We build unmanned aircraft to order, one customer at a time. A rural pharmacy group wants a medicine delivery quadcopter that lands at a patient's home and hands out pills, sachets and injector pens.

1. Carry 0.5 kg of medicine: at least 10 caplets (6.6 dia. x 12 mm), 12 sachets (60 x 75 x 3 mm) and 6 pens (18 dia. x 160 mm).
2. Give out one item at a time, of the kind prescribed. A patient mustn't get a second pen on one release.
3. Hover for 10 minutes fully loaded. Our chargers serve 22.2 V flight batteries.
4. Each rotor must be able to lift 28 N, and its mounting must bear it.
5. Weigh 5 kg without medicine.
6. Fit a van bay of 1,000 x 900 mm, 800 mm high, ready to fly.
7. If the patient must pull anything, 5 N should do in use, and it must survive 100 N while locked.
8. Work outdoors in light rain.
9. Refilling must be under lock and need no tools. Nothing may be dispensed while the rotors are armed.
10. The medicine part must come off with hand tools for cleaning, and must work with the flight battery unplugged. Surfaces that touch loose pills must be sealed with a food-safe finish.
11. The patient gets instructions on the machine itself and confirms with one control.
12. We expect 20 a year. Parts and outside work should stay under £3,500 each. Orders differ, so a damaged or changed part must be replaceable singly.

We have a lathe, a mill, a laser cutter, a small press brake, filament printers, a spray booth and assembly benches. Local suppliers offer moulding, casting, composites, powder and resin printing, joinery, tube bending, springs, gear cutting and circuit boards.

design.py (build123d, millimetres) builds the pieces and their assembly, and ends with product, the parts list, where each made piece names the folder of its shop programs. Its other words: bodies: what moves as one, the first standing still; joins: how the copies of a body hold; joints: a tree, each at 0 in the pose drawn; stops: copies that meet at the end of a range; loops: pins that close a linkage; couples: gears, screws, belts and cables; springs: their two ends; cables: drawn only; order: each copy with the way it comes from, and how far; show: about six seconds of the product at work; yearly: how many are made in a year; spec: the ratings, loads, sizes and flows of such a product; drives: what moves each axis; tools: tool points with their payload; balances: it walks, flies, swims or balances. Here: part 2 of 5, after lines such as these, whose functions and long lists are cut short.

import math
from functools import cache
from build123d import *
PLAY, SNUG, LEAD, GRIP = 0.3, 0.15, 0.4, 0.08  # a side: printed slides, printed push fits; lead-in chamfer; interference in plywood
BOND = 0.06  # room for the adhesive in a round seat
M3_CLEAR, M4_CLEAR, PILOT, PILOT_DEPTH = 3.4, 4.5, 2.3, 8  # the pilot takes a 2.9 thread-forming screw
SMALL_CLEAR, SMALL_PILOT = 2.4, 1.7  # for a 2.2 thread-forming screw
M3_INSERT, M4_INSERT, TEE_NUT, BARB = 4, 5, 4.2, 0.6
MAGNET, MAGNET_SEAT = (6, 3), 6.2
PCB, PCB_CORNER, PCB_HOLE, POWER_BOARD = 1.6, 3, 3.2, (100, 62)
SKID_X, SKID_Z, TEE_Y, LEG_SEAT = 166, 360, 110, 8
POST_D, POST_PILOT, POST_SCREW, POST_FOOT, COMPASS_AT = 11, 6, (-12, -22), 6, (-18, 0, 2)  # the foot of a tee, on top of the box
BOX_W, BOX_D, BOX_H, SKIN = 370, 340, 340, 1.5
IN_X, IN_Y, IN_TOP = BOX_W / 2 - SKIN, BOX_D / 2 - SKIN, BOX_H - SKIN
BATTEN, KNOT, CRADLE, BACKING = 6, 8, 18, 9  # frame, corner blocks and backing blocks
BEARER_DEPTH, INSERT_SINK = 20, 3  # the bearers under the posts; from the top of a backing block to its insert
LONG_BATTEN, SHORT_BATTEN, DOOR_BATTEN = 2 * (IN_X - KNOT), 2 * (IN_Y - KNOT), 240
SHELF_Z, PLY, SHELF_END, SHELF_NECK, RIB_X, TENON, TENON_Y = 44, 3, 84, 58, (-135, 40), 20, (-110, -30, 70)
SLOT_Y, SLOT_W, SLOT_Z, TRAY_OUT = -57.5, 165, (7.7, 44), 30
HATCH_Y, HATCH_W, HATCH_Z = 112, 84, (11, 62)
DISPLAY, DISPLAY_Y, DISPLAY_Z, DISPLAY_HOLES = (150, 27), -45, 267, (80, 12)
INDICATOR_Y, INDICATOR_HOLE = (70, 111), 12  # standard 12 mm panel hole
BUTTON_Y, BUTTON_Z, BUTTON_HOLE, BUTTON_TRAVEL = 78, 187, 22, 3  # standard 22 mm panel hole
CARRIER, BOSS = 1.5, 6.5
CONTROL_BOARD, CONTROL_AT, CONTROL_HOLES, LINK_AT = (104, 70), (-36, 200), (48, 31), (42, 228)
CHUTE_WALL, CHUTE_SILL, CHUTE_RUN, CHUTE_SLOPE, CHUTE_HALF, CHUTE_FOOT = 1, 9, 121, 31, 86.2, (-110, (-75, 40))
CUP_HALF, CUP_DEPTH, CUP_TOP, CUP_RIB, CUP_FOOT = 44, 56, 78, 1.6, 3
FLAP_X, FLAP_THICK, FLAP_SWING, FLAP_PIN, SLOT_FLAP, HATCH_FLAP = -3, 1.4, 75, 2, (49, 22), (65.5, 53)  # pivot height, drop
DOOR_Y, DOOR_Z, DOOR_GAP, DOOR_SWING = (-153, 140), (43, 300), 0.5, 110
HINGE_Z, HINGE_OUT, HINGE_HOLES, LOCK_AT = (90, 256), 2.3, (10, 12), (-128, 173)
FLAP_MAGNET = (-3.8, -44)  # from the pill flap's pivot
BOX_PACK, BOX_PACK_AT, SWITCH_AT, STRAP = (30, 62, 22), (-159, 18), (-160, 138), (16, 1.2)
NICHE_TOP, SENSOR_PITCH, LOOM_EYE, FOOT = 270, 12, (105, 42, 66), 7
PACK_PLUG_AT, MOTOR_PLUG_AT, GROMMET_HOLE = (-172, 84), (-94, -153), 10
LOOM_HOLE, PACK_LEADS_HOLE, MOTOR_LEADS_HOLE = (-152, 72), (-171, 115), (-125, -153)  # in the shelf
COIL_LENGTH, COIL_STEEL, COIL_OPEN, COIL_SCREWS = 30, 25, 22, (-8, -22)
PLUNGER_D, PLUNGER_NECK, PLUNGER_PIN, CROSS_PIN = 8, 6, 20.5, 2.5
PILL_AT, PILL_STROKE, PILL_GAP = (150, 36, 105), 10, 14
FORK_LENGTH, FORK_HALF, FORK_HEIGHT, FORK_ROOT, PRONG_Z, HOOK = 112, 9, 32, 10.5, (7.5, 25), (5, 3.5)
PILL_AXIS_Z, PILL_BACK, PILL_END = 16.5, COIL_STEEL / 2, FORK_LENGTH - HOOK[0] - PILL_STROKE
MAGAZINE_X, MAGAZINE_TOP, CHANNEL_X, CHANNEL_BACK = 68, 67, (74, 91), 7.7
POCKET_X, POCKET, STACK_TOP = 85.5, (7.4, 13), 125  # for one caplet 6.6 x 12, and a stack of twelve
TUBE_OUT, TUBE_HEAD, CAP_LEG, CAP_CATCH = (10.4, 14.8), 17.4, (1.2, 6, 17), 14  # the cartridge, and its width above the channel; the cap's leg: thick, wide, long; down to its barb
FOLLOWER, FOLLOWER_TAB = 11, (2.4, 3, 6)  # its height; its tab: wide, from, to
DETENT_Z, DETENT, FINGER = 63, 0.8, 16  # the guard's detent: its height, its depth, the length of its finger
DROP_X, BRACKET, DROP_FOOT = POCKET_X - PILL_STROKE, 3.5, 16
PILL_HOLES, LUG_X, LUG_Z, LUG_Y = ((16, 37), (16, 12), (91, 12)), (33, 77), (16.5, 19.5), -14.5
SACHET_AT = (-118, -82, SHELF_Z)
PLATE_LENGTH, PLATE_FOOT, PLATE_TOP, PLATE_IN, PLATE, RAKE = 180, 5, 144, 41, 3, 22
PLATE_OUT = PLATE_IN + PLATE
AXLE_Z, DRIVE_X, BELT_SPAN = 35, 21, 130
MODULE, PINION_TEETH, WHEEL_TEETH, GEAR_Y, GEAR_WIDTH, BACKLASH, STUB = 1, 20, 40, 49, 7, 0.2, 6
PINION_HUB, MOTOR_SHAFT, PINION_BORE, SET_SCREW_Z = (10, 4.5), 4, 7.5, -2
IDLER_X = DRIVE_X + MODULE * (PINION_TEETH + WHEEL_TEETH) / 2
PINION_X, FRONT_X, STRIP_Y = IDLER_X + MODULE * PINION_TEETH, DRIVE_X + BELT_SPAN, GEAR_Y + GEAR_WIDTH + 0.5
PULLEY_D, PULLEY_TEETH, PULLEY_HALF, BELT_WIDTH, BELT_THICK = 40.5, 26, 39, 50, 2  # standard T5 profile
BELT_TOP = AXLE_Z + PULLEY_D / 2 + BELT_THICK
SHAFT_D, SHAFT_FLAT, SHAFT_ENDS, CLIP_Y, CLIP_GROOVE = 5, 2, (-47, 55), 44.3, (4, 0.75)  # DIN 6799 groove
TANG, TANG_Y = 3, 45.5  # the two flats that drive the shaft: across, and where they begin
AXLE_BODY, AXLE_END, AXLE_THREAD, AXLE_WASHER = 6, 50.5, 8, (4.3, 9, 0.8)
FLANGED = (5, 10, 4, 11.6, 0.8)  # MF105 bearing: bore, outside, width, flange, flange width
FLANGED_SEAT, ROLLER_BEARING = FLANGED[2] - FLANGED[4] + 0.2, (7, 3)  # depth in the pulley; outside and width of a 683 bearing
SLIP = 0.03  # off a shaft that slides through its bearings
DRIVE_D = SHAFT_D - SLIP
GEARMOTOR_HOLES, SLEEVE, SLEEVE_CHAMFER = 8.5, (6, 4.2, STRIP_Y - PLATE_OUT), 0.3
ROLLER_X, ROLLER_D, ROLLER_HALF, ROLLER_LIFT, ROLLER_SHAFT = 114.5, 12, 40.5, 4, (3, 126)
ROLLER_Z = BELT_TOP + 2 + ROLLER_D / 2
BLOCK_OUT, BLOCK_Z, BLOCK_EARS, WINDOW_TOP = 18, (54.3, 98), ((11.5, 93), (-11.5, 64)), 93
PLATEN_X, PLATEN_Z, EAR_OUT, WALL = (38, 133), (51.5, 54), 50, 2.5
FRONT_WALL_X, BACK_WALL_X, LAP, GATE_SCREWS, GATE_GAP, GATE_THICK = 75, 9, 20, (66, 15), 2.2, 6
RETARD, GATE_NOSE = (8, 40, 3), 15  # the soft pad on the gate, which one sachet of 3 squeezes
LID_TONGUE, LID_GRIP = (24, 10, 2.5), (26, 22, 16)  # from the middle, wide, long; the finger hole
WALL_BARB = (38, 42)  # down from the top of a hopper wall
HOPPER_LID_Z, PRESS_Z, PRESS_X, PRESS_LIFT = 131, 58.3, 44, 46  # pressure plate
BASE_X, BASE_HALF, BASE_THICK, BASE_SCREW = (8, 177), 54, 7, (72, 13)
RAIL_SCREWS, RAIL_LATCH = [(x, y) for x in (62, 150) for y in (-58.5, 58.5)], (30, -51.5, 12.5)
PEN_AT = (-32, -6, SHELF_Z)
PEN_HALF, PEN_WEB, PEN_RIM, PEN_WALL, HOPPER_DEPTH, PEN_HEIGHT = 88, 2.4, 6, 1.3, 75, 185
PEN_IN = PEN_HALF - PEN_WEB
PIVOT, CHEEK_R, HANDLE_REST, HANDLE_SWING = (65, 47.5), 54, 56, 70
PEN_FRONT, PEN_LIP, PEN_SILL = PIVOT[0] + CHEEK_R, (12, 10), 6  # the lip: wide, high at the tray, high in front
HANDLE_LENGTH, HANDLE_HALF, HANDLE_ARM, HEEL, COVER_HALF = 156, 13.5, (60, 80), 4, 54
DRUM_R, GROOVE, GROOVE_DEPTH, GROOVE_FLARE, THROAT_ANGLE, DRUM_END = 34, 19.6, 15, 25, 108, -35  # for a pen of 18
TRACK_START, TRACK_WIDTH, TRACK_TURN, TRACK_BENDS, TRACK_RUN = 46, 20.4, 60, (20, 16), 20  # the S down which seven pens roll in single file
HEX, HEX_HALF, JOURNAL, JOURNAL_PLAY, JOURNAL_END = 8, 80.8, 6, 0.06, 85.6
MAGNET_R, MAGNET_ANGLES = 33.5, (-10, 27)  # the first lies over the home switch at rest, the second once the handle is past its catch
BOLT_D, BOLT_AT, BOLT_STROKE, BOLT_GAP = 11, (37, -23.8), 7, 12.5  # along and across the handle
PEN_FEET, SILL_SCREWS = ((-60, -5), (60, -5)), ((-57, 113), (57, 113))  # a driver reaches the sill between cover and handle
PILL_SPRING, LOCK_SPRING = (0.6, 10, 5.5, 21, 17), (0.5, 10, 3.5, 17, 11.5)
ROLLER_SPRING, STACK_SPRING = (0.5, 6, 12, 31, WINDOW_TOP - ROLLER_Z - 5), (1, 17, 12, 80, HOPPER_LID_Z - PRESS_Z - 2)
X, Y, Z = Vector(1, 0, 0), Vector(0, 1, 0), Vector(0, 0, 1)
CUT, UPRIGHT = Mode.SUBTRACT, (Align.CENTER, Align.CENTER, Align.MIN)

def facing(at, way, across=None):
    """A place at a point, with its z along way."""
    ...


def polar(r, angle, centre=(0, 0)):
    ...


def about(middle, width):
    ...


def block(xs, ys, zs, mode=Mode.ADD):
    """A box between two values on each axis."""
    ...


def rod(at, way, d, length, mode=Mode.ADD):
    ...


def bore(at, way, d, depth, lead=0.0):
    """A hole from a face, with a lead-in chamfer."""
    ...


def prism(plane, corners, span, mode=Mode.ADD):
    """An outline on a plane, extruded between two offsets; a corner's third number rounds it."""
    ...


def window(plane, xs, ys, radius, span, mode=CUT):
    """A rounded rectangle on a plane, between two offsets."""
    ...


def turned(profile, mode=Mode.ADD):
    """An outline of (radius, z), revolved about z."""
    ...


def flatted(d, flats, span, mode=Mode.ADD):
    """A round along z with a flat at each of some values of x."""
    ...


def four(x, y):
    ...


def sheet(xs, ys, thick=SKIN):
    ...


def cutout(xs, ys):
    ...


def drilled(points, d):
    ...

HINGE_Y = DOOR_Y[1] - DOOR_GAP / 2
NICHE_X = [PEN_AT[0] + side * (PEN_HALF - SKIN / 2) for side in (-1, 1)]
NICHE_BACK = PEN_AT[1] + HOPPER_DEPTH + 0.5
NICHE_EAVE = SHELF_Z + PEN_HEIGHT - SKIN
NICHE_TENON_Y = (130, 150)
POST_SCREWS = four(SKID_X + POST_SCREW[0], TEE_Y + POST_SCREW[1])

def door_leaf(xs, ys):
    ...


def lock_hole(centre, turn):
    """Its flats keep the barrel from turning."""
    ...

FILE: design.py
def make_door():
    """For refills."""
    with BuildPart() as door:
        door_leaf(DOOR_Y, DOOR_Z)
        drilled([(HINGE_Y - HINGE_HOLES[0], z + side * HINGE_HOLES[1]) for z in HINGE_Z for side in (-1, 1)], M3_CLEAR)
        lock_hole(LOCK_AT, 0)
    return door.part


def make_door_stop():
    """The door shuts on it, and the lock's cam behind it."""
    with BuildPart() as stop:
        sheet((DOOR_Y[0] - 9, DOOR_Y[0] + 6), about(LOCK_AT[1], 200), PLY)
    return stop.part


def make_hinge_strip():
    """Backs the thin ply under the hinges' nuts."""
    with BuildPart() as strip:
        sheet(about(0, 17), about(LOCK_AT[1], 206), PLY)
        drilled([(0, z + side * HINGE_HOLES[1]) for z in HINGE_Z for side in (-1, 1)], M3_CLEAR)
    return strip.part


def make_floor_panel():
    with BuildPart() as panel:
        sheet(about(0, 2 * IN_X), about(0, 2 * IN_Y))
    return panel.part


def make_top_panel():
    with BuildPart() as panel:
        sheet(about(0, 2 * IN_X), about(0, 2 * IN_Y))
        drilled(four(SKID_X, TEE_Y), POST_PILOT + 2 * PLAY)
        drilled(POST_SCREWS, M4_CLEAR)
    return panel.part


def batten(length):
    with BuildPart() as strip:
        Box(BATTEN, BATTEN, length)
    return strip.part


def make_long_batten():
    return batten(LONG_BATTEN)


def make_short_batten():
    return batten(SHORT_BATTEN)


def make_door_batten():
    return batten(DOOR_BATTEN)


def make_corner_block():
    """Three rebates, one for each batten that ends in the corner."""
    with BuildPart() as corner:
        for k in range(3):
            block(*[(0, CRADLE if axis == k else KNOT) for axis in range(3)])
        for k in range(3):
            block(*[(KNOT, CRADLE) if axis == k else (0, BATTEN) for axis in range(3)], CUT)
    return corner.part


def make_backing_block():
    """Hooks under the top batten, takes the screw of a skid's post, and seats a bearer on the wall."""
    wall, (x, y) = IN_X - SKID_X, POST_SCREW
    with BuildPart() as backing:
        prism(Plane.XY, [(x - 6, y - 6, 5), (wall, y - 6), (wall, -6), (x - 6, y + 6, 5)], (-BACKING, 0))
        prism(Plane.YZ, [(y, -BATTEN), (6, -BATTEN), (6, -BEARER_DEPTH - 4), (-6, -BEARER_DEPTH - 4), (y, -BACKING)], (wall - BATTEN, wall))
        block((wall - BATTEN, wall), (y - 6, 6), (-BATTEN, 0), CUT)
        block((0, wall), about(0, PLY + 0.2), (-BEARER_DEPTH, 0), CUT)
        bore((x, y, 0), -Z, M4_CLEAR, BACKING)
        bore((x, y, -INSERT_SINK), -Z, M4_INSERT, BACKING)
    return backing.part


def make_left_backing_block():
    with BuildPart() as backing:
        add(make_backing_block())
        mirror(about=Plane.XZ, mode=Mode.REPLACE)
    return backing.part


def make_bearer():
    """Stands on edge under two posts, and takes a landing from them to the walls."""
    end, notch = IN_X - PLAY, IN_X - BATTEN - 0.1
    half = [(notch, 0), (notch, -BATTEN), (end, -BATTEN), (end, -BEARER_DEPTH), (SKID_X - 10, -BEARER_DEPTH), (SKID_X - 40, 4 - BEARER_DEPTH)]
    with BuildPart() as bearer:
        prism(Plane.XY, half + [(-x, z) for x, z in half[::-1]], (0, PLY))
    return bearer.part


CHUTE_SCREWS = [(CHUTE_FOOT[0], y) for y in CHUTE_FOOT[1]]
CABLE_HOLES = (LOOM_HOLE, PACK_LEADS_HOLE, MOTOR_LEADS_HOLE)
SHELF_HOLES = ([(PEN_AT[0] + x, PEN_AT[1] + y) for x, y in PEN_FEET] + [(SACHET_AT[0] + x, SACHET_AT[1] + y) for x, y in RAIL_SCREWS]
               + [(IN_X + x, SLOT_Y + y) for x, y in CHUTE_SCREWS])
SILL_HOLES = [(PEN_AT[0] + x, PEN_AT[1] + y) for x, y in SILL_SCREWS]


def make_shelf():
    """Carries the pen and sachet dispensers and the battery."""
    left, front, notch = PLAY - IN_X, BATTEN + PLAY - IN_Y, BATTEN + PLAY - IN_X
    with BuildPart() as shelf:
        prism(Plane.XY, [(left, front), (SHELF_END, front, 5), (SHELF_END, 0, 5), (SHELF_NECK, 20), (SHELF_NECK, IN_Y), (notch, IN_Y), (notch, -front), (left, -front)], (0, PLY))
        for xs, ys in (((-124, 28), (-126, -38)), ((-112, 32), (2, 80)), ((-175, -144), (-150, -20)), ((48, 64), (-150, -10))):
            window(Plane.XY, xs, ys, 7, (0, PLY))
        for x in RIB_X:
            for y in TENON_Y:
                cutout(about(x, PLY + 0.1), about(y, TENON + 0.2))
        for xs in ((NICHE_X[0] + SKIN / 2 - PLY, NICHE_X[0] + SKIN / 2), (NICHE_X[1] - SKIN / 2, SHELF_NECK)):
            cutout(xs, (NICHE_TENON_Y[0] - 0.1, NICHE_TENON_Y[1] + 0.1))
        for side in (-1, 1):
            cutout((BOX_PACK_AT[0] + side * BOX_PACK[0] / 2, BOX_PACK_AT[0] + side * (BOX_PACK[0] / 2 + 3)), about(BOX_PACK_AT[1], STRAP[0] + 2))
        cutout(about(SWITCH_AT[0], 19 - GRIP), about(SWITCH_AT[1], 12.7))
        drilled(SHELF_HOLES + SILL_HOLES, TEE_NUT - GRIP)
        drilled(CABLE_HOLES, GROMMET_HOLE)
    return shelf.part


def make_shelf_rib():
    """Stands on the floor under the shelf."""
    half, top = IN_Y - BATTEN - PLAY, SHELF_Z - PLY
    with BuildPart() as rib:
        sheet((-half, half), (SKIN, top), PLY)
        for y in TENON_Y:
            sheet(about(y, TENON), (top, SHELF_Z), PLY)
        for k in range(-2, 3):
            window(Plane.XY, about(62 * k, 52), (SKIN + 8, top - 8), 10, (0, PLY))
    return rib.part


def make_niche_side():
    """Closes the gap between a cheek of the pen dispenser and the back wall."""
    centre = (PEN_AT[1] + PIVOT[0], SHELF_Z + PIVOT[1])
    with BuildPart() as side:
        prism(Plane.XY, [(centre[0] + CHEEK_R + 0.5, SHELF_Z), (IN_Y, SHELF_Z), (IN_Y, NICHE_TOP), (NICHE_BACK, NICHE_EAVE), (NICHE_BACK, centre[1]), (centre[0] + CHEEK_R + 0.5, centre[1])], (0, SKIN))
        drilled([centre], 2 * CHEEK_R + 1.2)
        sheet(NICHE_TENON_Y, (SHELF_Z - PLY, SHELF_Z))
    return side.part


def make_niche_roof():
    """Closes the niche above the pen handle."""
    with BuildPart() as roof:
        sheet(about(0, 2 * PEN_HALF), (1, math.hypot(NICHE_TOP - NICHE_EAVE, IN_Y - NICHE_BACK)))
    return roof.part


def flap_seat(half, pivot):
    """Pin holes and stop pegs for a flap between two side walls."""
    x, z = polar(18, -90 - FLAP_SWING, (FLAP_X, pivot))
    x, z = polar(FLAP_THICK / 2 + 1.5, 180 - FLAP_SWING, (x, z))
    for side in (-1, 1):
        rod((x, side * (half + 0.5), z), -Y * side, 3, 4)
        rod((FLAP_X, side * half, pivot), Y * side, 6, 4)
        bore((FLAP_X, side * half, pivot), Y * side, FLAP_PIN + PLAY, 4)


def sensor_seat(depth):
    """A pad with the window and the screw hole of a small sensor, below z = 0."""
    block((-5, SENSOR_PITCH + 4), (-5, 5), (-depth, 0))
    block((-2.5, 2.5), (-3, 3), (-depth - 2, 0), CUT)
    bore((SENSOR_PITCH, 0, 0), -Z, SMALL_PILOT, 5.6)


def chute_floor(x):
    return CHUTE_SILL - x * math.tan(math.radians(CHUTE_SLOPE))


CHUTE_DOWN = Vector(-math.sin(math.radians(CHUTE_SLOPE)), 0, -math.cos(math.radians(CHUTE_SLOPE)))
CHUTE_EYE = facing(Vector(-60, SACHET_AT[1] - SLOT_Y, chute_floor(-60)) + CHUTE_DOWN * 7, CHUTE_DOWN, Y)


def make_sachet_chute():
    """Leads from the belt to the wide opening."""
    end, hood, under = -CHUTE_RUN, SLOT_FLAP[0] + 3.5, CHUTE_WALL / math.cos(math.radians(CHUTE_SLOPE))
    floor = [(end, chute_floor(end) - under), (0, CHUTE_SILL - under)]
    with BuildPart() as chute:
        prism(Plane.XZ, floor + [(0, CHUTE_SILL), (end, chute_floor(end))], (-CHUTE_HALF, CHUTE_HALF))
        for side in (-1, 1):
            prism(Plane.XZ, floor + [(0, hood + CHUTE_WALL), (-45, hood + CHUTE_WALL), (end, chute_floor(end) + 16, 4)], (side * CHUTE_HALF, side * (CHUTE_HALF + CHUTE_WALL)))
        block((-22, 0), (-CHUTE_HALF, CHUTE_HALF), (hood, hood + CHUTE_WALL))
        for x, y in CHUTE_SCREWS:  # feet with screw wells, beside the sachets' path
            prism(Plane.XZ, [(x - 5, SHELF_Z), (x + 5, SHELF_Z), (x + 5, chute_floor(x + 5) - 0.5), (x - 5, chute_floor(x - 5) - 0.5)], about(-y, 10))
            bore((x, y, SHELF_Z + FOOT), Z, 7, 40)
            bore((x, y, SHELF_Z), Z, M3_CLEAR, FOOT)
        with Locations(CHUTE_EYE):
            sensor_seat(6.5)
        flap_seat(CHUTE_HALF, SLOT_FLAP[0])
        with Locations(Vector(LOOM_EYE) - (IN_X, SLOT_Y, 0)):  # an eye that holds the loom
            block((-9, 9), (CHUTE_HALF + SLOT_Y - LOOM_EYE[1] + 0.5, 0), (-1.5, 1.5))
            rod((0, 0, -1.5), Z, 20, 3)
            bore((0, 0, -1.5), Z, 16, 3)
    return chute.part


def make_outlet_tray():
    half, sill = SLOT_W / 2 - 0.2, CHUTE_SILL - CHUTE_WALL
    with BuildPart() as tray:
        prism(Plane.XZ, [(0, sill), (SKIN, sill), (TRAY_OUT, sill + 4), (TRAY_OUT, sill + 7.5), (TRAY_OUT - 1.2, sill + 7.5), (TRAY_OUT - 1.2, CHUTE_SILL + 3.8), (SKIN, CHUTE_SILL), (0, CHUTE_SILL)], (-half, half))
        for side in (-1, 1):
            prism(Plane.XZ, [(0, sill), (SKIN, sill), (TRAY_OUT, sill + 4), (TRAY_OUT, sill + 7.5), (SKIN, 32), (0, 32)], (side * half, side * (half - 1.2)))
            block((FLAP_X + FLAP_THICK / 2, 0), (side * (half - 1.2), side * (CHUTE_HALF - 0.2)), (CHUTE_SILL + 1.8, SLOT_Z[1]))  # glue flange and flap stop
            block((SKIN + 0.2, SKIN + 2.2), about(side * (half - 14), 16), (0, CHUTE_SILL + 1), CUT)  # drains outside the wall
    return tray.part


DROP_AT = (PILL_AT[0] - IN_X, PILL_AT[1] + DROP_X - HATCH_Y)
CUP_MAGNET = (FLAP_X + FLAP_MAGNET[0] + 2, CUP_HALF, HATCH_FLAP[0] + FLAP_MAGNET[1])  # ahead of the flap's, which it draws shut against the wind


def make_pill_cup():
    """Behind the small opening; its hollow keeps the pill, and its roof carries the pill dispenser."""
    sill, roof, out, back = HATCH_Z[0], HATCH_FLAP[0] + 3.5, CUP_HALF + CHUTE_WALL, -CUP_DEPTH - CHUTE_WALL
    slope, pad, deck = [(back, 27), (-22, SKIN)], (20, 2 * DROP_FOOT + 8), (roof + CHUTE_WALL / 2, CUP_TOP)
    with BuildPart() as cup:
        prism(Plane.XZ, [(0, sill - CHUTE_WALL), (0, roof + CHUTE_WALL), (back, roof + CHUTE_WALL), *slope, (-KNOT - PLAY, SKIN), (-KNOT - PLAY, sill - CHUTE_WALL)], (-out, out))
        for side in (-1, 1):  # feet under the side walls
            prism(Plane.XZ, [*slope, (back, SKIN)], (side * (out - CUP_FOOT), side * out))
        prism(Plane.XZ, [(0, sill), (0, roof), (-CUP_DEPTH, roof), (-CUP_DEPTH, 27.7), (-18, SKIN + 0.2, 8), (-KNOT - 1, sill)], (-CUP_HALF, CUP_HALF), CUT)
        flap_seat(CUP_HALF, HATCH_FLAP[0])
        rod(CUP_MAGNET, Y, 8.4, MAGNET[1] + 1)
        bore(CUP_MAGNET, Y, MAGNET_SEAT, MAGNET[1])
        for x in (*about(DROP_AT[0], pad[0] - CUP_RIB), -CUP_RIB / 2):  # ribs from the bracket's pad to the walls, and over the mouth
            block(about(x, CUP_RIB), (-out, out), deck)
        for y in about(DROP_AT[1], pad[1] - CUP_RIB):
            block((back, 0), about(y, CUP_RIB), deck)
        with Locations(DROP_AT):
            block(about(0, pad[0]), about(0, pad[1]), deck)
            block((-8, 8), (-5, 5), (roof, CUP_TOP), CUT)
            for side in (-1, 1):
                bore((0, side * DROP_FOOT, CUP_TOP), -Z, PILOT, PILOT_DEPTH - 0.4)
    return cup.part


def flap(half, drop):
    with BuildPart() as leaf:
        rod((0, PLAY - half, 0), Y, 5, 2 * (half - PLAY))
        block(about(0, FLAP_THICK), (PLAY - half, half - PLAY), (-drop, 0))
        for side in (-1, 1):
            bore((0, side * (half - PLAY), 0), -Y * side, FLAP_PIN + PLAY, 7)
    return leaf.part


def make_sachet_flap():
    return flap(CHUTE_HALF, SLOT_FLAP[1])


def make_pill_flap():
    with BuildPart() as leaf:
        add(flap(CUP_HALF, HATCH_FLAP[1]))
        for side in (-1, 1):  # ribs that shut on the panel
            block((0, -FLAP_X), (side * (HATCH_W / 2 + PLAY), side * (CUP_HALF - PLAY)), (-HATCH_FLAP[1], -6))
        seat = (FLAP_MAGNET[0], CUP_HALF - PLAY, FLAP_MAGNET[1])
        rod(seat, -Y, 10, MAGNET[1] + 1)
        bore(seat, -Y, MAGNET_SEAT, MAGNET[1])
    return leaf.part


DISPLAY_SCREWS = [(DISPLAY_Y + y, DISPLAY_Z + z) for y, z in four(*DISPLAY_HOLES)]
CONTROL_SCREWS = [(CONTROL_AT[0] + y, CONTROL_AT[1] + z) for y, z in four(*CONTROL_HOLES)]


def make_panel_carrier():
    """Stiffens the control panel, and holds display, board and radio behind it."""
    with BuildPart() as carrier:
        prism(Plane.XY, [(-131, 246, 4), (-92, 246), (-92, 162, 4), (102, 162, 4), (102, 250), (126, 250, 4), (126, 288, 4), (-131, 288, 4)], (-CARRIER, 0))
        block(about(DISPLAY_Y, DISPLAY[0] + 2 * PLAY), about(DISPLAY_Z, DISPLAY[1] + 2 * PLAY), (-CARRIER, 0), CUT)
        window(Plane.XY, about(CONTROL_AT[0], 84), (170, 238), 8, (-CARRIER, 0))
        window(Plane.XY, (64, 94), (212, 244), 8, (-CARRIER, 0))
        for ys, zs in (((-127, 100), (247, 248.5)), ((-88, 98), (162, 163.5)), ((-127, 122), (286.5, 288)), ((-92, -90.5), (166, 247)), ((100.5, 102), (166, 248.5))):  # ribs
            block(ys, zs, (-5, 0))
        for y, z, d in [(y, DISPLAY_Z, INDICATOR_HOLE + 0.2) for y in INDICATOR_Y] + [(BUTTON_Y, BUTTON_Z, BUTTON_HOLE + 0.3)]:
            bore((y, z, 0), -Z, d, CARRIER)
        for points, d, hole in ((DISPLAY_SCREWS, 6.5, SMALL_PILOT), (CONTROL_SCREWS, 7.5, M3_INSERT)):
            with Locations(*points):
                rod((0, 0, 0), -Z, d, BOSS)
                bore((0, 0, -BOSS), Z, hole, BOSS - 0.9)
    return carrier.part


def make_control_board():
    """The box's controller with its three drivers."""
    with BuildPart() as board:
        with BuildSketch():
            RectangleRounded(*CONTROL_BOARD, PCB_CORNER)
            with Locations(*four(*CONTROL_HOLES)):
                Circle(PCB_HOLE / 2, mode=CUT)
        extrude(amount=PCB)
    return board.part


# Pill dispenser

DECK = FORK_HEIGHT + PLAY
FOLLOWER_LIFT = STACK_TOP - 1.5 - FOLLOWER - DECK


def make_pill_slide():
    tip, top = FORK_LENGTH, FORK_HEIGHT
    with BuildPart() as slide:
        prism(Plane.XZ, [(0, 0), (tip, 0), (tip, PRONG_Z[0]), (FORK_ROOT, PRONG_Z[0]), (FORK_ROOT, PRONG_Z[1]), (tip, PRONG_Z[1]), (tip, top + HOOK[1]), (tip - HOOK[0], top + HOOK[1]), (tip - HOOK[0], top), (0, top)], (-FORK_HALF, FORK_HALF))
        block(about(POCKET_X, POCKET[0]), about(0, POCKET[1]), (PRONG_Z[1], top), CUT)  # the pocket
        block(about(POCKET_X, POCKET[0] + 1.6), about(0, POCKET[1] + 1), (0, PRONG_Z[0]), CUT)  # the lower gate
        bore((0, 0, PILL_AXIS_Z), X, PILL_SPRING[1] + 0.6, PILL_SPRING[4] - PILL_GAP)
        bore((0, 0, PILL_AXIS_Z), X, PLUNGER_NECK + 0.6, FORK_ROOT)
        bore((PLUNGER_PIN - PILL_GAP, -FORK_HALF, PILL_AXIS_Z), Y, CROSS_PIN + BOND, 2 * FORK_HALF)
    return slide.part


def make_pill_body():
    deck, depth = DECK, (-FORK_HALF, PILL_BACK)
    with BuildPart() as body:
        block((FORK_ROOT, PILL_END), depth, (PRONG_Z[0] + PLAY, PRONG_Z[1] - PLAY))
        block((FORK_ROOT, PILL_END), (FORK_HALF + PLAY, PILL_BACK), (0, deck))
        block((FORK_ROOT, PILL_END), depth, (deck, deck + 5))
        block((MAGAZINE_X, PILL_END), depth, (deck, MAGAZINE_TOP))
        block(CHANNEL_X, (-FORK_HALF, CHANNEL_BACK), (deck, MAGAZINE_TOP), CUT)
        rod((PILL_HOLES[0][0], -FORK_HALF, PILL_HOLES[0][1]), Y, 8, FORK_HALF + PILL_BACK)
        block(about(DROP_X, POCKET[0] + 1), about(0, POCKET[1] + 0.6), PRONG_Z, CUT)  # the drop shaft
        for xs in ((22, 45), (72, 83)):
            block(xs, (-FORK_HALF, -FORK_HALF + (6 if xs[0] < 50 else 1.2)), (11, LUG_Z[0]), CUT)
        for x in LUG_X:
            block(about(x, 9), (LUG_Y - 4.5, -FORK_HALF), LUG_Z)
            bore((x, LUG_Y, LUG_Z[1]), -Z, M3_CLEAR, 3)
        for x, z in PILL_HOLES:
            bore((x, -FORK_HALF, z), Y, PILOT, FORK_HALF + PILL_BACK)
    return body.part


def make_pill_guard():
    """Clear: keeps the slide in its guides, and closes the channel round the cartridge, which its finger holds down."""
    face = -FORK_HALF - PLAY
    with BuildPart() as guard:
        block((LUG_X[0] - 5, CHANNEL_X[1]), (face - 1.6, face), (LUG_Z[1], DECK + 3))
        for x in LUG_X:
            block(about(x, 9), (LUG_Y - 4.5, face), (LUG_Z[1], LUG_Z[1] + 3))
            bore((x, LUG_Y, LUG_Z[1]), Z, M3_CLEAR, 3)
        block(CHANNEL_X, (face - 1.6, face), (DECK, MAGAZINE_TOP))
        block(about(POCKET_X - 2, 8), (face - 1.6, face), (DETENT_Z - FINGER, MAGAZINE_TOP), CUT)
        block(about(POCKET_X - 2, 6), (face - 1.6, face), (DETENT_Z - FINGER, MAGAZINE_TOP))
        prism(Plane.YZ, [(face, DETENT_Z - 1.1), (face + PLAY + DETENT, DETENT_Z - 0.3), (face + PLAY + DETENT, DETENT_Z + 0.3), (face, DETENT_Z + 2.2)], about(POCKET_X - 2, 6))
    return guard.part


def make_pill_cartridge():
    """Filled mouth up on the bench, each caplet laid flat on the follower; a pull tape shuts the mouth until it is seated."""
    xs, front, back = about(0, TUBE_OUT[0]), -FORK_HALF, TUBE_OUT[1] / 2
    with BuildPart() as cartridge:
        block(xs, (front, back), (DECK, MAGAZINE_TOP))
        for ys in ((front, front + 1.2), (back - 1.2, back)):
            block((CHANNEL_X[0] + PLAY - POCKET_X, 0), ys, (DECK, MAGAZINE_TOP))
        chamfer(cartridge.faces().sort_by(Axis.Z)[0].edges(), 0.3)
        block(xs, about(0, TUBE_HEAD), (MAGAZINE_TOP, STACK_TOP))
        block(about(0, POCKET[0]), about(0, POCKET[1]), (DECK, STACK_TOP), CUT)
        block((xs[0], 0), about(0, FOLLOWER_TAB[0] + 2 * PLAY), (DECK + FOLLOWER_TAB[1], STACK_TOP), CUT)
        prism(Plane.YZ, [(front, DETENT_Z - 1), (front + DETENT + 0.1, DETENT_Z - 0.35), (front + DETENT + 0.1, DETENT_Z + 0.4), (front, DETENT_Z + 2)], about(-2, 6.6), CUT)
        for side in (-1, 1):
            block(about(0, CAP_LEG[1] + 2 * PLAY), (side * (TUBE_HEAD / 2 - 1), side * TUBE_HEAD), (STACK_TOP - CAP_LEG[2], STACK_TOP - CAP_CATCH + 0.25), CUT)
    return cartridge.part


def make_pill_follower():
    """Rides on the stack and keeps it flat; its tab shows what is left, and stops it short of the slide."""
    wide, low, high = FOLLOWER_TAB
    with BuildPart() as follower:
        block(about(0, POCKET[0] - 2 * PLAY), about(0, POCKET[1] - 2 * PLAY), (0, FOLLOWER))
        chamfer(follower.edges().filter_by(Axis.Y), LEAD)
        block((-TUBE_OUT[0] / 2 - 3, 0), about(0, wide), (low, high))
    return follower.part


def make_pill_cap():
    """Snaps over the top of the cartridge; a fingernail lifts one leg to take it off for cleaning."""
    (thick, width, length), wall = CAP_LEG, TUBE_HEAD / 2
    inner, outer = wall + 0.1, wall + 0.1 + thick
    leg = [(inner, 0), (inner, -CAP_CATCH), (wall - BARB, -CAP_CATCH), (wall - BARB, -0.5 - CAP_CATCH), (outer, -2 - length), (outer + thick, -2 - length), (outer, 1 - length), (outer, 0)]
    with BuildPart() as cap:
        window(Plane.XY, about(0, TUBE_OUT[0] + 2), about(0, 2 * outer), 2, (0, 3), Mode.ADD)
        block(about(0, POCKET[0] - 2 * PLAY), about(0, POCKET[1] - 2 * PLAY), (-1.5, 0))
        for side in (-1, 1):
            prism(Plane.YZ, [(side * y, z) for y, z in leg], about(0, width))
    return cap.part


DROP_Z = CUP_TOP - PILL_AT[2]
DROP_EYE = facing((DROP_X, -15, -7), -Y, -Z)


def make_pill_bracket():
    """Holds body and solenoid in line above the drop tube."""
    back, left = PILL_BACK + BRACKET, -PILL_GAP - COIL_LENGTH
    with BuildPart() as bracket:
        prism(Plane.XZ, [(left, 8, 3), (20, -1), (DROP_X - DROP_FOOT - 5, DROP_Z), (DROP_X + DROP_FOOT + 5, DROP_Z), (PILL_END, 18, 3), (24, 24), (22, 42, 3), (8, 42, 3), (0, 26), (left, 26, 3)], (-back, -PILL_BACK))
        block(about(DROP_X, 13), (-9.5, PILL_BACK), (DROP_Z, -PLAY))
        block(about(DROP_X, 2 * DROP_FOOT + 10), (-9.5, PILL_BACK), (DROP_Z, DROP_Z + 2.5))
        with Locations(DROP_EYE):
            sensor_seat(6.5)
        block(about(DROP_X, 10), (-8, 8), (DROP_Z, 0), CUT)
        for side in (-1, 1):
            bore((DROP_X + side * DROP_FOOT, 0, DROP_Z), Z, M3_CLEAR, 2.5)
        for x, z in [*PILL_HOLES, *((x - PILL_GAP, PILL_AXIS_Z) for x in COIL_SCREWS)]:
            bore((x, PILL_BACK, z), Y, M3_CLEAR, BRACKET)
    return bracket.part


# Sachet dispenser

RAKE_SIN, RAKE_COS = math.sin(math.radians(RAKE)), math.cos(math.radians(RAKE))
FRONT_WALL = Plane(origin=(FRONT_WALL_X, 0, PLATE_TOP), x_dir=(RAKE_SIN, 0, -RAKE_COS), z_dir=(RAKE_COS, 0, RAKE_SIN))
HOPPER_BACK = BACK_WALL_X + WALL
LID_FRONT = FRONT_WALL_X - WALL / RAKE_COS + (PLATE_TOP - HOPPER_LID_Z - 2) * RAKE_SIN / RAKE_COS - PLAY
GATE_TIP = (PLATE_TOP - BELT_TOP - GATE_GAP - RETARD[2] - WALL * RAKE_SIN) / RAKE_COS
RETARD_SEAT = Pos(GATE_TIP, 0, 0) * Rot(0, 90 + RAKE + GATE_NOSE, 0) * Pos(RETARD[0] / 2, 0, 0)


def raked(down, out):
    """The x and z of a point that lies so far down the front wall, and so far out from its face."""
    point = FRONT_WALL.from_local_coords((down, 0, out))
    return point.X, point.Z


def slot(centre, travel, d, turn, depth):
    with BuildSketch() as outline:
        with Locations(centre):
            SlotCenterToCenter(travel, d, rotation=turn)
    extrude(outline.sketch, depth, mode=CUT)


def make_side_plate():
    nose = PLATE_LENGTH + 4
    with BuildPart() as plate:
        prism(Plane.XY, [(0, PLATE_FOOT, 12), (nose, PLATE_FOOT, 8), (nose - (PLATE_TOP - PLATE_FOOT) * RAKE_SIN / RAKE_COS, PLATE_TOP, 12), (0, PLATE_TOP, 6)], (0, PLATE))
        for high, low in ((-5, LAP), (WALL_BARB[0] - PLAY, WALL_BARB[1] + PLAY)):  # each wall's lap, and the slot for its barb
            prism(Plane.XY, [raked(down, out) for down, out in ((high, SNUG), (low, SNUG), (low, -WALL - SNUG), (high, -WALL - SNUG))], (0, PLATE), CUT)
            cutout((BACK_WALL_X - SNUG, HOPPER_BACK + SNUG), (PLATE_TOP - low, PLATE_TOP - high))
        cutout((PLATEN_X[0] - SNUG, PLATEN_X[1] + SNUG), (PLATEN_Z[0] - 0.1, PLATEN_Z[1] + 0.1))
        slot((FRONT_X, AXLE_Z), 1.6, 4.2, 0, PLATE)  # tensions the belt
        slot((ROLLER_X, ROLLER_Z + 4), 9, 3.6, 90, PLATE)
        drilled([(DRIVE_X, AXLE_Z)], FLANGED[1] + BOND)
        drilled([(PINION_X, AXLE_Z)], 7.2)
        drilled([(IDLER_X, AXLE_Z)], 4.2)
        drilled([BASE_SCREW] + [(PINION_X + side * GEARMOTOR_HOLES, AXLE_Z) for side in (-1, 1)] + [(ROLLER_X + side * x, z) for x, z in BLOCK_EARS for side in (-1, 1)], M3_CLEAR)
    return plate.part

def make_sachet_base():
    flange = PLATE_OUT + 0.1
    with BuildPart() as base:
        prism(Plane.YZ, [(-BASE_HALF, 0), (BASE_HALF, 0), (BASE_HALF, 0.8), (BASE_HALF + 0.8 - BASE_THICK, BASE_THICK), (BASE_THICK - BASE_HALF - 0.8, BASE_THICK), (-BASE_HALF, 0.8)], BASE_X)
        for side in (-1, 1):
            block(BASE_X, (side * (PLATE_IN - 0.1), side * flange), (PLATE_FOOT, BASE_THICK), CUT)
            prism(Plane.XZ, [(BASE_X[0], PLATE_FOOT), (BASE_X[1], PLATE_FOOT), (BASE_X[1], 20, 10), (BASE_X[0], 20)], (side * flange, side * (flange + 2.5)))
        for xs in ((BASE_X[0] + 6, 112), (118, BASE_X[1] - 7)):
            window(Plane.XY, xs, (-37, 37), 2, (0, BASE_THICK))
        bore((BASE_SCREW[0], -BASE_HALF, BASE_SCREW[1]), Y, M3_CLEAR, 2 * BASE_HALF)
        window(Plane.XY, about(RAIL_LATCH[0], M3_CLEAR), (RAIL_LATCH[1] + 1.7, -BASE_HALF - 3), 1.5, (0, BASE_THICK))  # notch for the latch screw
    return base.part


def make_sachet_rails():
    """The dovetail that the base slides into, with its end stop and latch screw."""
    foot, end = BASE_HALF + PLAY, BASE_X[1] + 0.2
    with BuildPart() as rails:
        for side in (-1, 1):
            prism(Plane.YZ, [(side * y, z) for y, z in ((foot, 0), (62, 0), (62, BASE_THICK), (49, BASE_THICK), (49, 1 + foot - 49), (foot, 1))], (RAIL_LATCH[0] - 6, end))
        block((end, end + 3), (-62, 62), (0, PLATE_FOOT))
        prism(Plane.XY, [(RAIL_LATCH[0] - 4, -58), (RAIL_LATCH[0] + 4, -58), (RAIL_LATCH[0] + 4, -48.2, 2), (RAIL_LATCH[0] - 4, -48.2, 2)], (BASE_THICK, RAIL_LATCH[2]))
        bore(RAIL_LATCH, -Z, M3_INSERT, 4.5)
        bore(RAIL_LATCH, -Z, M3_CLEAR, RAIL_LATCH[2])
        for x, y in RAIL_SCREWS:
            bore((x, y, 0), Z, M3_CLEAR, BASE_THICK)
    return rails.part


def make_platen():
    """Backs the belt's upper run; its ends show through the side plates."""
    with BuildPart() as platen:
        window(Plane.XY, PLATEN_X, (1 - EAR_OUT, EAR_OUT - 1), 2, (0, PLATEN_Z[1] - PLATEN_Z[0]), Mode.ADD)
        block((PLATEN_X[0] - 2, PLATEN_X[1] + 2), about(0, 2 * (PLATE_IN - SNUG)), (0, PLATEN_Z[1] - PLATEN_Z[0]))  # shoulders between the plates
        for side in (-1, 1):
            window(Plane.XY, (PLATEN_X[0] + 8, PLATEN_X[1] - 8), (side * 27, side * 38), 4, (0, PLY))
    return platen.part


def lapped_wall(plane, length, ear):
    """A hopper wall, along x from its top, whose ears straddle both side plates and snap into them."""
    (catch, ramp), edge = WALL_BARB, PLATE_OUT + 0.1
    half = [(length, PLATE_IN - 0.1), (LAP, PLATE_IN - 0.1), (LAP, edge), (catch, edge), (catch, PLATE_OUT - BARB), (catch + 1, PLATE_OUT - BARB), (ramp, edge), (ear, edge), (ear, EAR_OUT, 3), (0, EAR_OUT, 5)]
    prism(plane, half + [(x, -y, *r) for x, y, *r in half[::-1]], (-WALL, 0))


def make_front_wall():
    with BuildPart() as wall:
        lapped_wall(Plane.XY, 80, 43)
        prism(Plane.XZ, [(8, 0), (8 + 16 * RAKE_SIN, 16 * RAKE_COS), (10 + 16 * RAKE_SIN, 16 * RAKE_COS - 0.8), (11.1, 2), (11.4, 0)], (0.1 - PLATE_IN, PLATE_IN - 0.1))
        for side in (-1, 1):  # the gate's slots
            slot((GATE_SCREWS[0], side * GATE_SCREWS[1]), 3, M3_CLEAR, 0, -WALL)
        opening = [FRONT_WALL.to_local_coords(Vector(LID_FRONT + x, 0, HOPPER_LID_Z + z)) for x, z in ((-2, 2), (5, 2), (5, -1), (-2, -1))]
        for side in (-1, 1):  # level slots for the lid's tongues
            prism(Plane.XZ, [(corner.X, corner.Z) for corner in opening], about(side * LID_TONGUE[0], LID_TONGUE[1] + 2 * PLAY), CUT)
    return wall.part


def make_sachet_gate():
    """Its sloping nose carries the retard pad."""
    with BuildPart() as gate:
        prism(Plane.XZ, [(GATE_SCREWS[0] - 6, 0), (GATE_TIP, 0), (GATE_TIP - GATE_THICK * math.tan(math.radians(RAKE + GATE_NOSE)), -GATE_THICK), (GATE_SCREWS[0] - 6, -GATE_THICK)], (-28, 28))
        for side in (-1, 1):
            bore((GATE_SCREWS[0], side * GATE_SCREWS[1], 0), -Z, M3_INSERT, GATE_THICK)
    return gate.part


def make_retard_pad():
    """Grips a sachet less than the belt does and more than another sachet, so that the second stays behind."""
    with BuildPart() as pad:
        Box(*RETARD, align=UPRIGHT)
    return pad.part


def dovetail(grow):
    """Height and width of the guide on the back wall."""
    return [(0, -4 - 1.4 * grow), (3.2 + grow, -7.2 - 2.4 * grow), (4 + grow, -7.2 - 2.4 * grow), (4 + grow, 7.2 + 2.4 * grow), (3.2 + grow, 7.2 + 2.4 * grow), (0, 4 + 1.4 * grow)]


def make_back_wall():
    low, seat, lid = PLATE_TOP - BELT_TOP, PLATE_TOP - PRESS_Z, PLATE_TOP - HOPPER_LID_Z
    with BuildPart() as wall:
        lapped_wall(Plane.XY, low, low - 1)
        prism(Plane.YZ, [(y, z) for z, y in dovetail(0)], (lid, seat))  # guide of the pressure plate
        block((seat, low), (-10.5, 10.5), (0, 4))  # keeps the plate off the belt when the hopper is empty
        for side in (-1, 1):  # two snap fingers for the lid
            prism(Plane.XZ, [(lid - 2, 0), (lid - 2, 0.8), (lid - 2.6, 0.8), (lid - 5, 0)], about(side * 24, 10))
            for y in (18.5, 29.5):
                block((0, 38), about(side * y, 1), (-WALL, 0), CUT)
    return wall.part


def make_hopper_lid():
    """The stack spring's end coils are bonded to it and to the pressure plate, so that all three lift out as one."""
    (aside, wide, long), (*grip, d) = LID_TONGUE, LID_GRIP
    with BuildPart() as lid:
        sheet((HOPPER_BACK + 0.2, LID_FRONT), (PLAY - PLATE_IN, PLATE_IN - PLAY), 2)
        for side in (-1, 1):
            sheet((LID_FRONT, LID_FRONT + long), about(side * aside, wide), 2)
        drilled([grip], d)
        with Locations((PRESS_X, 0, -4)):  # spring seat
            Cone(5, STACK_SPRING[1] / 2 - STACK_SPRING[0] - PLAY, 4, align=UPRIGHT)
    return lid.part


def make_pressure_plate():
    """Presses the stack onto the belt."""
    with BuildPart() as plate:
        window(Plane.XY, (HOPPER_BACK + 4.5, FRONT_WALL_X - 4), (-37, 37), 4, (0, 2), Mode.ADD)
        block((HOPPER_BACK + PLAY, HOPPER_BACK + 6.5), (-10.5, 10.5), (0, HOPPER_LID_Z - PRESS_Z - PRESS_LIFT))
        prism(Plane.XY, [(HOPPER_BACK + x, y) for x, y in dovetail(PLAY)], (0, 30), CUT)
        rod((PRESS_X, 0, 2), Z, STACK_SPRING[1] - 2 * STACK_SPRING[0] - 2 * PLAY, 14)
        bore((PRESS_X, 0, 16), -Z, 11, 14)
    return plate.part


def pulley_body(hub):
    """A toothed rim on four spokes."""
    with BuildSketch(Plane.XY.offset(-PULLEY_HALF)) as section:
        Circle(PULLEY_D / 2)
        Circle(PULLEY_D / 2 - 3.2, mode=CUT)
        with PolarLocations(PULLEY_D / 2, PULLEY_TEETH):
            Polygon((-1.8, -0.9), (0.2, -1.6), (0.2, 1.6), (-1.8, 0.9), align=None, mode=CUT)
        for turn in (45, 135):
            Rectangle(PULLEY_D - 5, 1.2, rotation=turn)
        Circle(hub / 2)
    extrude(section.sketch, 2 * PULLEY_HALF)


def make_drive_pulley():
    with BuildPart() as pulley:
        pulley_body(9)
        rod((0, 0, PULLEY_HALF), Z, 6.8, PLATE_IN - FLANGED[4] - PULLEY_HALF - 0.2)
        flatted(SHAFT_D + 0.2, [SHAFT_FLAT + 0.1], (-PLATE_IN, PLATE_IN), CUT)
    return pulley.part


def make_front_pulley():
    with BuildPart() as pulley:
        pulley_body(13)
        bore((0, 0, -PULLEY_HALF), Z, 8.6, 2 * PULLEY_HALF)
        for side in (-1, 1):
            bore((0, 0, side * PULLEY_HALF), -Z * side, FLANGED[1] + BOND, FLANGED_SEAT, 0.3)
    return pulley.part


def make_drive_shaft():
    (low, high), r = SHAFT_ENDS, DRIVE_D / 2
    with BuildPart() as shaft:
        turned([(0, low), (r - LEAD, low), (r, low + LEAD), (r, high - LEAD), (r - LEAD, high), (0, high)])
        for side in (-1, 1):
            near, far = side * CLIP_Y, side * (CLIP_Y + CLIP_GROOVE[1])
            turned([(CLIP_GROOVE[0] / 2, near), (r, near), (r, far), (CLIP_GROOVE[0] / 2, far)], CUT)
            block((side * TANG / 2, side * r), (-r, r), (TANG_Y, high), CUT)
        block((SHAFT_FLAT, r), (-r, r), (-PULLEY_HALF, high), CUT)
    return shaft.part


AXLE_SHOULDER, AXLE_STEP = PULLEY_HALF + FLANGED[4] - FLANGED[2], PLATE_IN - AXLE_WASHER[2]
AXLE_PROFILE = [(1.5, AXLE_END), (2, AXLE_END - 0.5), (2, AXLE_STEP), (DRIVE_D / 2 - 0.1, AXLE_STEP), (DRIVE_D / 2, AXLE_STEP - 0.1), (DRIVE_D / 2, AXLE_SHOULDER), (AXLE_BODY / 2, AXLE_SHOULDER)]


def make_front_axle():
    """Stands still; each M4 end clamps a side plate between a washer and a nut."""
    with BuildPart() as axle:
        turned([(0, AXLE_END), *AXLE_PROFILE, *((r, -z) for r, z in AXLE_PROFILE[::-1]), (0, -AXLE_END)])
    return axle.part


def spur(teeth):
    """Involute teeth of 20 degrees, the first one on x."""
    pitch, pressure = MODULE * teeth / 2, math.radians(20)
    base, root, tip = pitch * math.cos(pressure), pitch - 1.25 * MODULE, pitch + MODULE
    start = max(base, root + 0.2)

    def half(r):
        angle = math.acos(base / r)
        return math.degrees((math.pi * MODULE / 2 - BACKLASH / 2) / (2 * pitch) + math.tan(pressure) - pressure - math.tan(angle) + angle)

    with BuildSketch() as outline:
        with BuildLine():
            for k in range(teeth):
                turn, step = 360 * k / teeth, 360 / teeth
                for side in (-1, 1):
                    Line(polar(root, turn + side * half(start)), polar(start, turn + side * half(start)))
                    ThreePointArc(*(polar(r, turn + side * half(r)) for r in (start, pitch, tip)))
                Line(polar(tip, turn - half(tip)), polar(tip, turn + half(tip)))
                Line(polar(root, turn + half(start)), polar(root, turn + step - half(start)))
        make_face()
    extrude(outline.sketch, GEAR_WIDTH, dir=Z)


def journal():
    """The stub that runs in the gear strip."""
    end = GEAR_WIDTH + 4
    turned([(0, GEAR_WIDTH), (STUB / 2, GEAR_WIDTH), (STUB / 2, end - LEAD), (STUB / 2 - LEAD, end), (0, end)])


def make_pinion():
    """Its set screw bears on the flat of the motor's shaft."""
    hub, length = PINION_HUB
    with BuildPart() as gear:
        spur(PINION_TEETH)
        journal()
        rod((0, 0, 0), -Z, hub, length)
        bore((0, 0, -length), Z, MOTOR_SHAFT, PINION_BORE, 0.3)
        bore((0, 0, -length), Z, MOTOR_SHAFT - 0.2, PINION_BORE + 0.6)
        bore((hub / 2, 0, SET_SCREW_Z), -X, 3, hub / 2)
    return gear.part


def make_idler_gear():
    with BuildPart() as gear:
        spur(PINION_TEETH)
        rod((0, 0, 0), -Z, 9, GEAR_Y - PLATE_OUT - PLAY)
        bore((0, 0, GEAR_WIDTH), -Z, SLEEVE[0] + PLAY, SLEEVE[2], LEAD)
    return gear.part


def make_feed_wheel():
    with BuildPart() as gear:
        spur(WHEEL_TEETH)
        journal()
        rod((0, 0, 0), -Z, 12, GEAR_Y - TANG_Y)
        flatted(SHAFT_D + 0.2, about(0, TANG + 0.2), (TANG_Y - GEAR_Y, SHAFT_ENDS[1] - GEAR_Y + 0.1), CUT)
    return gear.part


def make_gear_strip():
    with BuildPart() as strip:
        with BuildSketch():
            with Locations(((DRIVE_X + PINION_X) / 2 - IDLER_X, 0)):
                SlotCenterToCenter(PINION_X - DRIVE_X, 11.5)
        extrude(amount=WALL)
        drilled([(DRIVE_X - IDLER_X, 0), (PINION_X - IDLER_X, 0)], STUB + 0.5)
        drilled([(0, 0)], 4.2)
    return strip.part


def make_idler_sleeve():
    """The idler turns on it, and the strip is clamped to it."""
    with BuildPart() as sleeve:
        rod((0, 0, 0), Z, SLEEVE[0], SLEEVE[2])
        chamfer(sleeve.faces().sort_by(Axis.Z)[-1].edges(), SLEEVE_CHAMFER)
        bore((0, 0, 0), Z, SLEEVE[1], SLEEVE[2])
    return sleeve.part


def make_separator_roller():
    with BuildPart() as roller:
        rod((0, 0, -ROLLER_HALF), Z, ROLLER_D, 2 * ROLLER_HALF)
        bore((0, 0, -ROLLER_HALF), Z, 6.5, 2 * ROLLER_HALF)
        for side in (-1, 1):  # seats for 683 bearings
            bore((0, 0, side * ROLLER_HALF), -Z * side, ROLLER_BEARING[0] + BOND, ROLLER_BEARING[1], 0.3)
    return roller.part


def make_separator_shaft():
    with BuildPart() as shaft:
        Cylinder((ROLLER_SHAFT[0] - SLIP) / 2, ROLLER_SHAFT[1])
    return shaft.part


def make_spring_block():
    with BuildPart() as housing:
        window(Plane.XZ, (-7.5, 7.5), BLOCK_Z, 2, (-BLOCK_OUT, 0), Mode.ADD)
        for x, z in BLOCK_EARS:
            rod((x, 0, z), Y, 7.5, BLOCK_OUT)
            block((0, x), (0, BLOCK_OUT), about(z, 5))
            bore((x, 0, z), Y, PILOT, BLOCK_OUT)
        block((-4, 4), (0, BLOCK_OUT), (ROLLER_Z - 5, WINDOW_TOP), CUT)
        for side in (-1, 1):  # lips that keep the slider in
            block((side * 2.8, side * 4), (14 + PLAY, 16), (ROLLER_Z - 5, ROLLER_Z + 5 + ROLLER_LIFT))
        bore((0, BLOCK_OUT / 2, BLOCK_Z[1]), -Z, M3_INSERT, 4)
        bore((0, BLOCK_OUT / 2, BLOCK_Z[1]), -Z, M3_CLEAR, 6)
    return housing.part


def make_roller_slider():
    """Carries one end of the separator's shaft; its spigot meets the top screw at full lift."""
    with BuildPart() as slider:
        block((PLAY - 4, 4 - PLAY), (PLAY, 14), (-5, 5))
        rod((0, BLOCK_OUT / 2, 5), Z, 4.4, BLOCK_Z[1] - 20 - ROLLER_LIFT - ROLLER_Z - 5)
        bore((0, PLAY, 0), Y, ROLLER_SHAFT[0] + 0.1, 14, LEAD)
    return slider.part


# Pen dispenser

HANDLE = Plane(origin=(0, *PIVOT), x_dir=(0, *polar(1, HANDLE_REST)), z_dir=X)


def by_handle(along, across, turn=0):
    """The y and z of a point on the handle, swung down by an angle."""
    return polar(across, HANDLE_REST - turn + 90, polar(along, HANDLE_REST - turn, PIVOT))


HOME_MAGNETS = [polar(MAGNET_R, angle) for angle in MAGNET_ANGLES]
BOLT_YZ, MAGNET_YZ = by_handle(*BOLT_AT), by_handle(*HOME_MAGNETS[0])
LEDGE = math.sqrt(CHEEK_R ** 2 - HANDLE_HALF ** 2)
HALL_SEAT = facing((-PEN_HALF, *MAGNET_YZ), -X, (0, *polar(1, 100)))


def cheek(side):
    """A thin web, with a thick front round the handle and a boss for its bush."""
    for rim, thick in ((False, PEN_WEB), (True, PEN_RIM)):
        with BuildSketch(Plane.YZ.offset(side * PEN_HALF)) as outline:
            Rectangle(HOPPER_DEPTH, PEN_HEIGHT, align=Align.MIN)
            Rectangle(PEN_FRONT, PIVOT[1], align=Align.MIN)
            with Locations(PIVOT):
                Circle(CHEEK_R)
            Rectangle(PEN_FRONT + 1, PEN_HEIGHT, align=Align.MIN, mode=Mode.INTERSECT)
            if rim:
                Polygon((-1, -1), (130, -1), (130, PEN_LIP[1] + 0.2), (PEN_FRONT - PEN_LIP[0], PEN_LIP[1] + 0.2), (PEN_FRONT - PEN_LIP[0], 26), (HOPPER_DEPTH - 1.8, 26), (HOPPER_DEPTH - 1.8, 190), (-1, 190), align=None, mode=CUT)
                with Locations(PIVOT):
                    Circle(9)
        extrude(outline.sketch, thick, dir=-X * side)
    bore((side * (PEN_HALF - PEN_RIM), *PIVOT), X * side, JOURNAL + 2.2, 4, 0.3)


def cheek_recess(side, radii, depth, last):
    """An arc in a cheek's inner face, from behind the handle down to an angle."""
    with BuildSketch(Plane.YZ.offset(side * (PEN_HALF - PEN_RIM))) as outline:
        with Locations(PIVOT):
            Circle(radii[1])
            Circle(radii[0], mode=CUT)
        Polygon(PIVOT, *(polar(90, a, PIVOT) for a in (last, HANDLE_REST - 20, HANDLE_REST + 30)), align=None, mode=Mode.INTERSECT)
    extrude(outline.sketch, depth, dir=X * side, mode=CUT)


def pen_track(width, mode):
    """The hopper's channel: it leaves the drum radially, and its bends are too wide for the queue to wedge a pen."""
    outer, middle = TRACK_BENDS
    with BuildSketch(Plane.YZ) as outline:
        with BuildLine():
            part = Line(PIVOT, polar(TRACK_START, THROAT_ANGLE, PIVOT))
            for radius, turn, run in ((outer, TRACK_TURN + 90 - THROAT_ANGLE, TRACK_RUN), (middle, -2 * TRACK_TURN, TRACK_RUN), (outer, TRACK_TURN, 0)):
                part = JernArc(part @ 1, part % 1, radius, turn)
                part = Line(part @ 1, part @ 1 + (part % 1) * (run or PEN_HEIGHT - 4 - (part @ 1).Y))
        trace(line_width=width)
        with Locations(PIVOT):
            Circle(DRUM_R + GROOVE - GROOVE_DEPTH, mode=CUT)
    extrude(outline.sketch, PEN_IN, both=True, mode=mode)


def lid_section(grow):
    """The lid's dovetail, grown all round."""
    edge = [(4 - 1.4 * grow, PEN_HEIGHT), (2.6 - grow, PEN_HEIGHT - 1.4 + 0.4 * grow), (2.6 - grow, PEN_HEIGHT - 2 - grow)]
    return edge + [(HOPPER_DEPTH - y, z) for y, z in edge[::-1]]
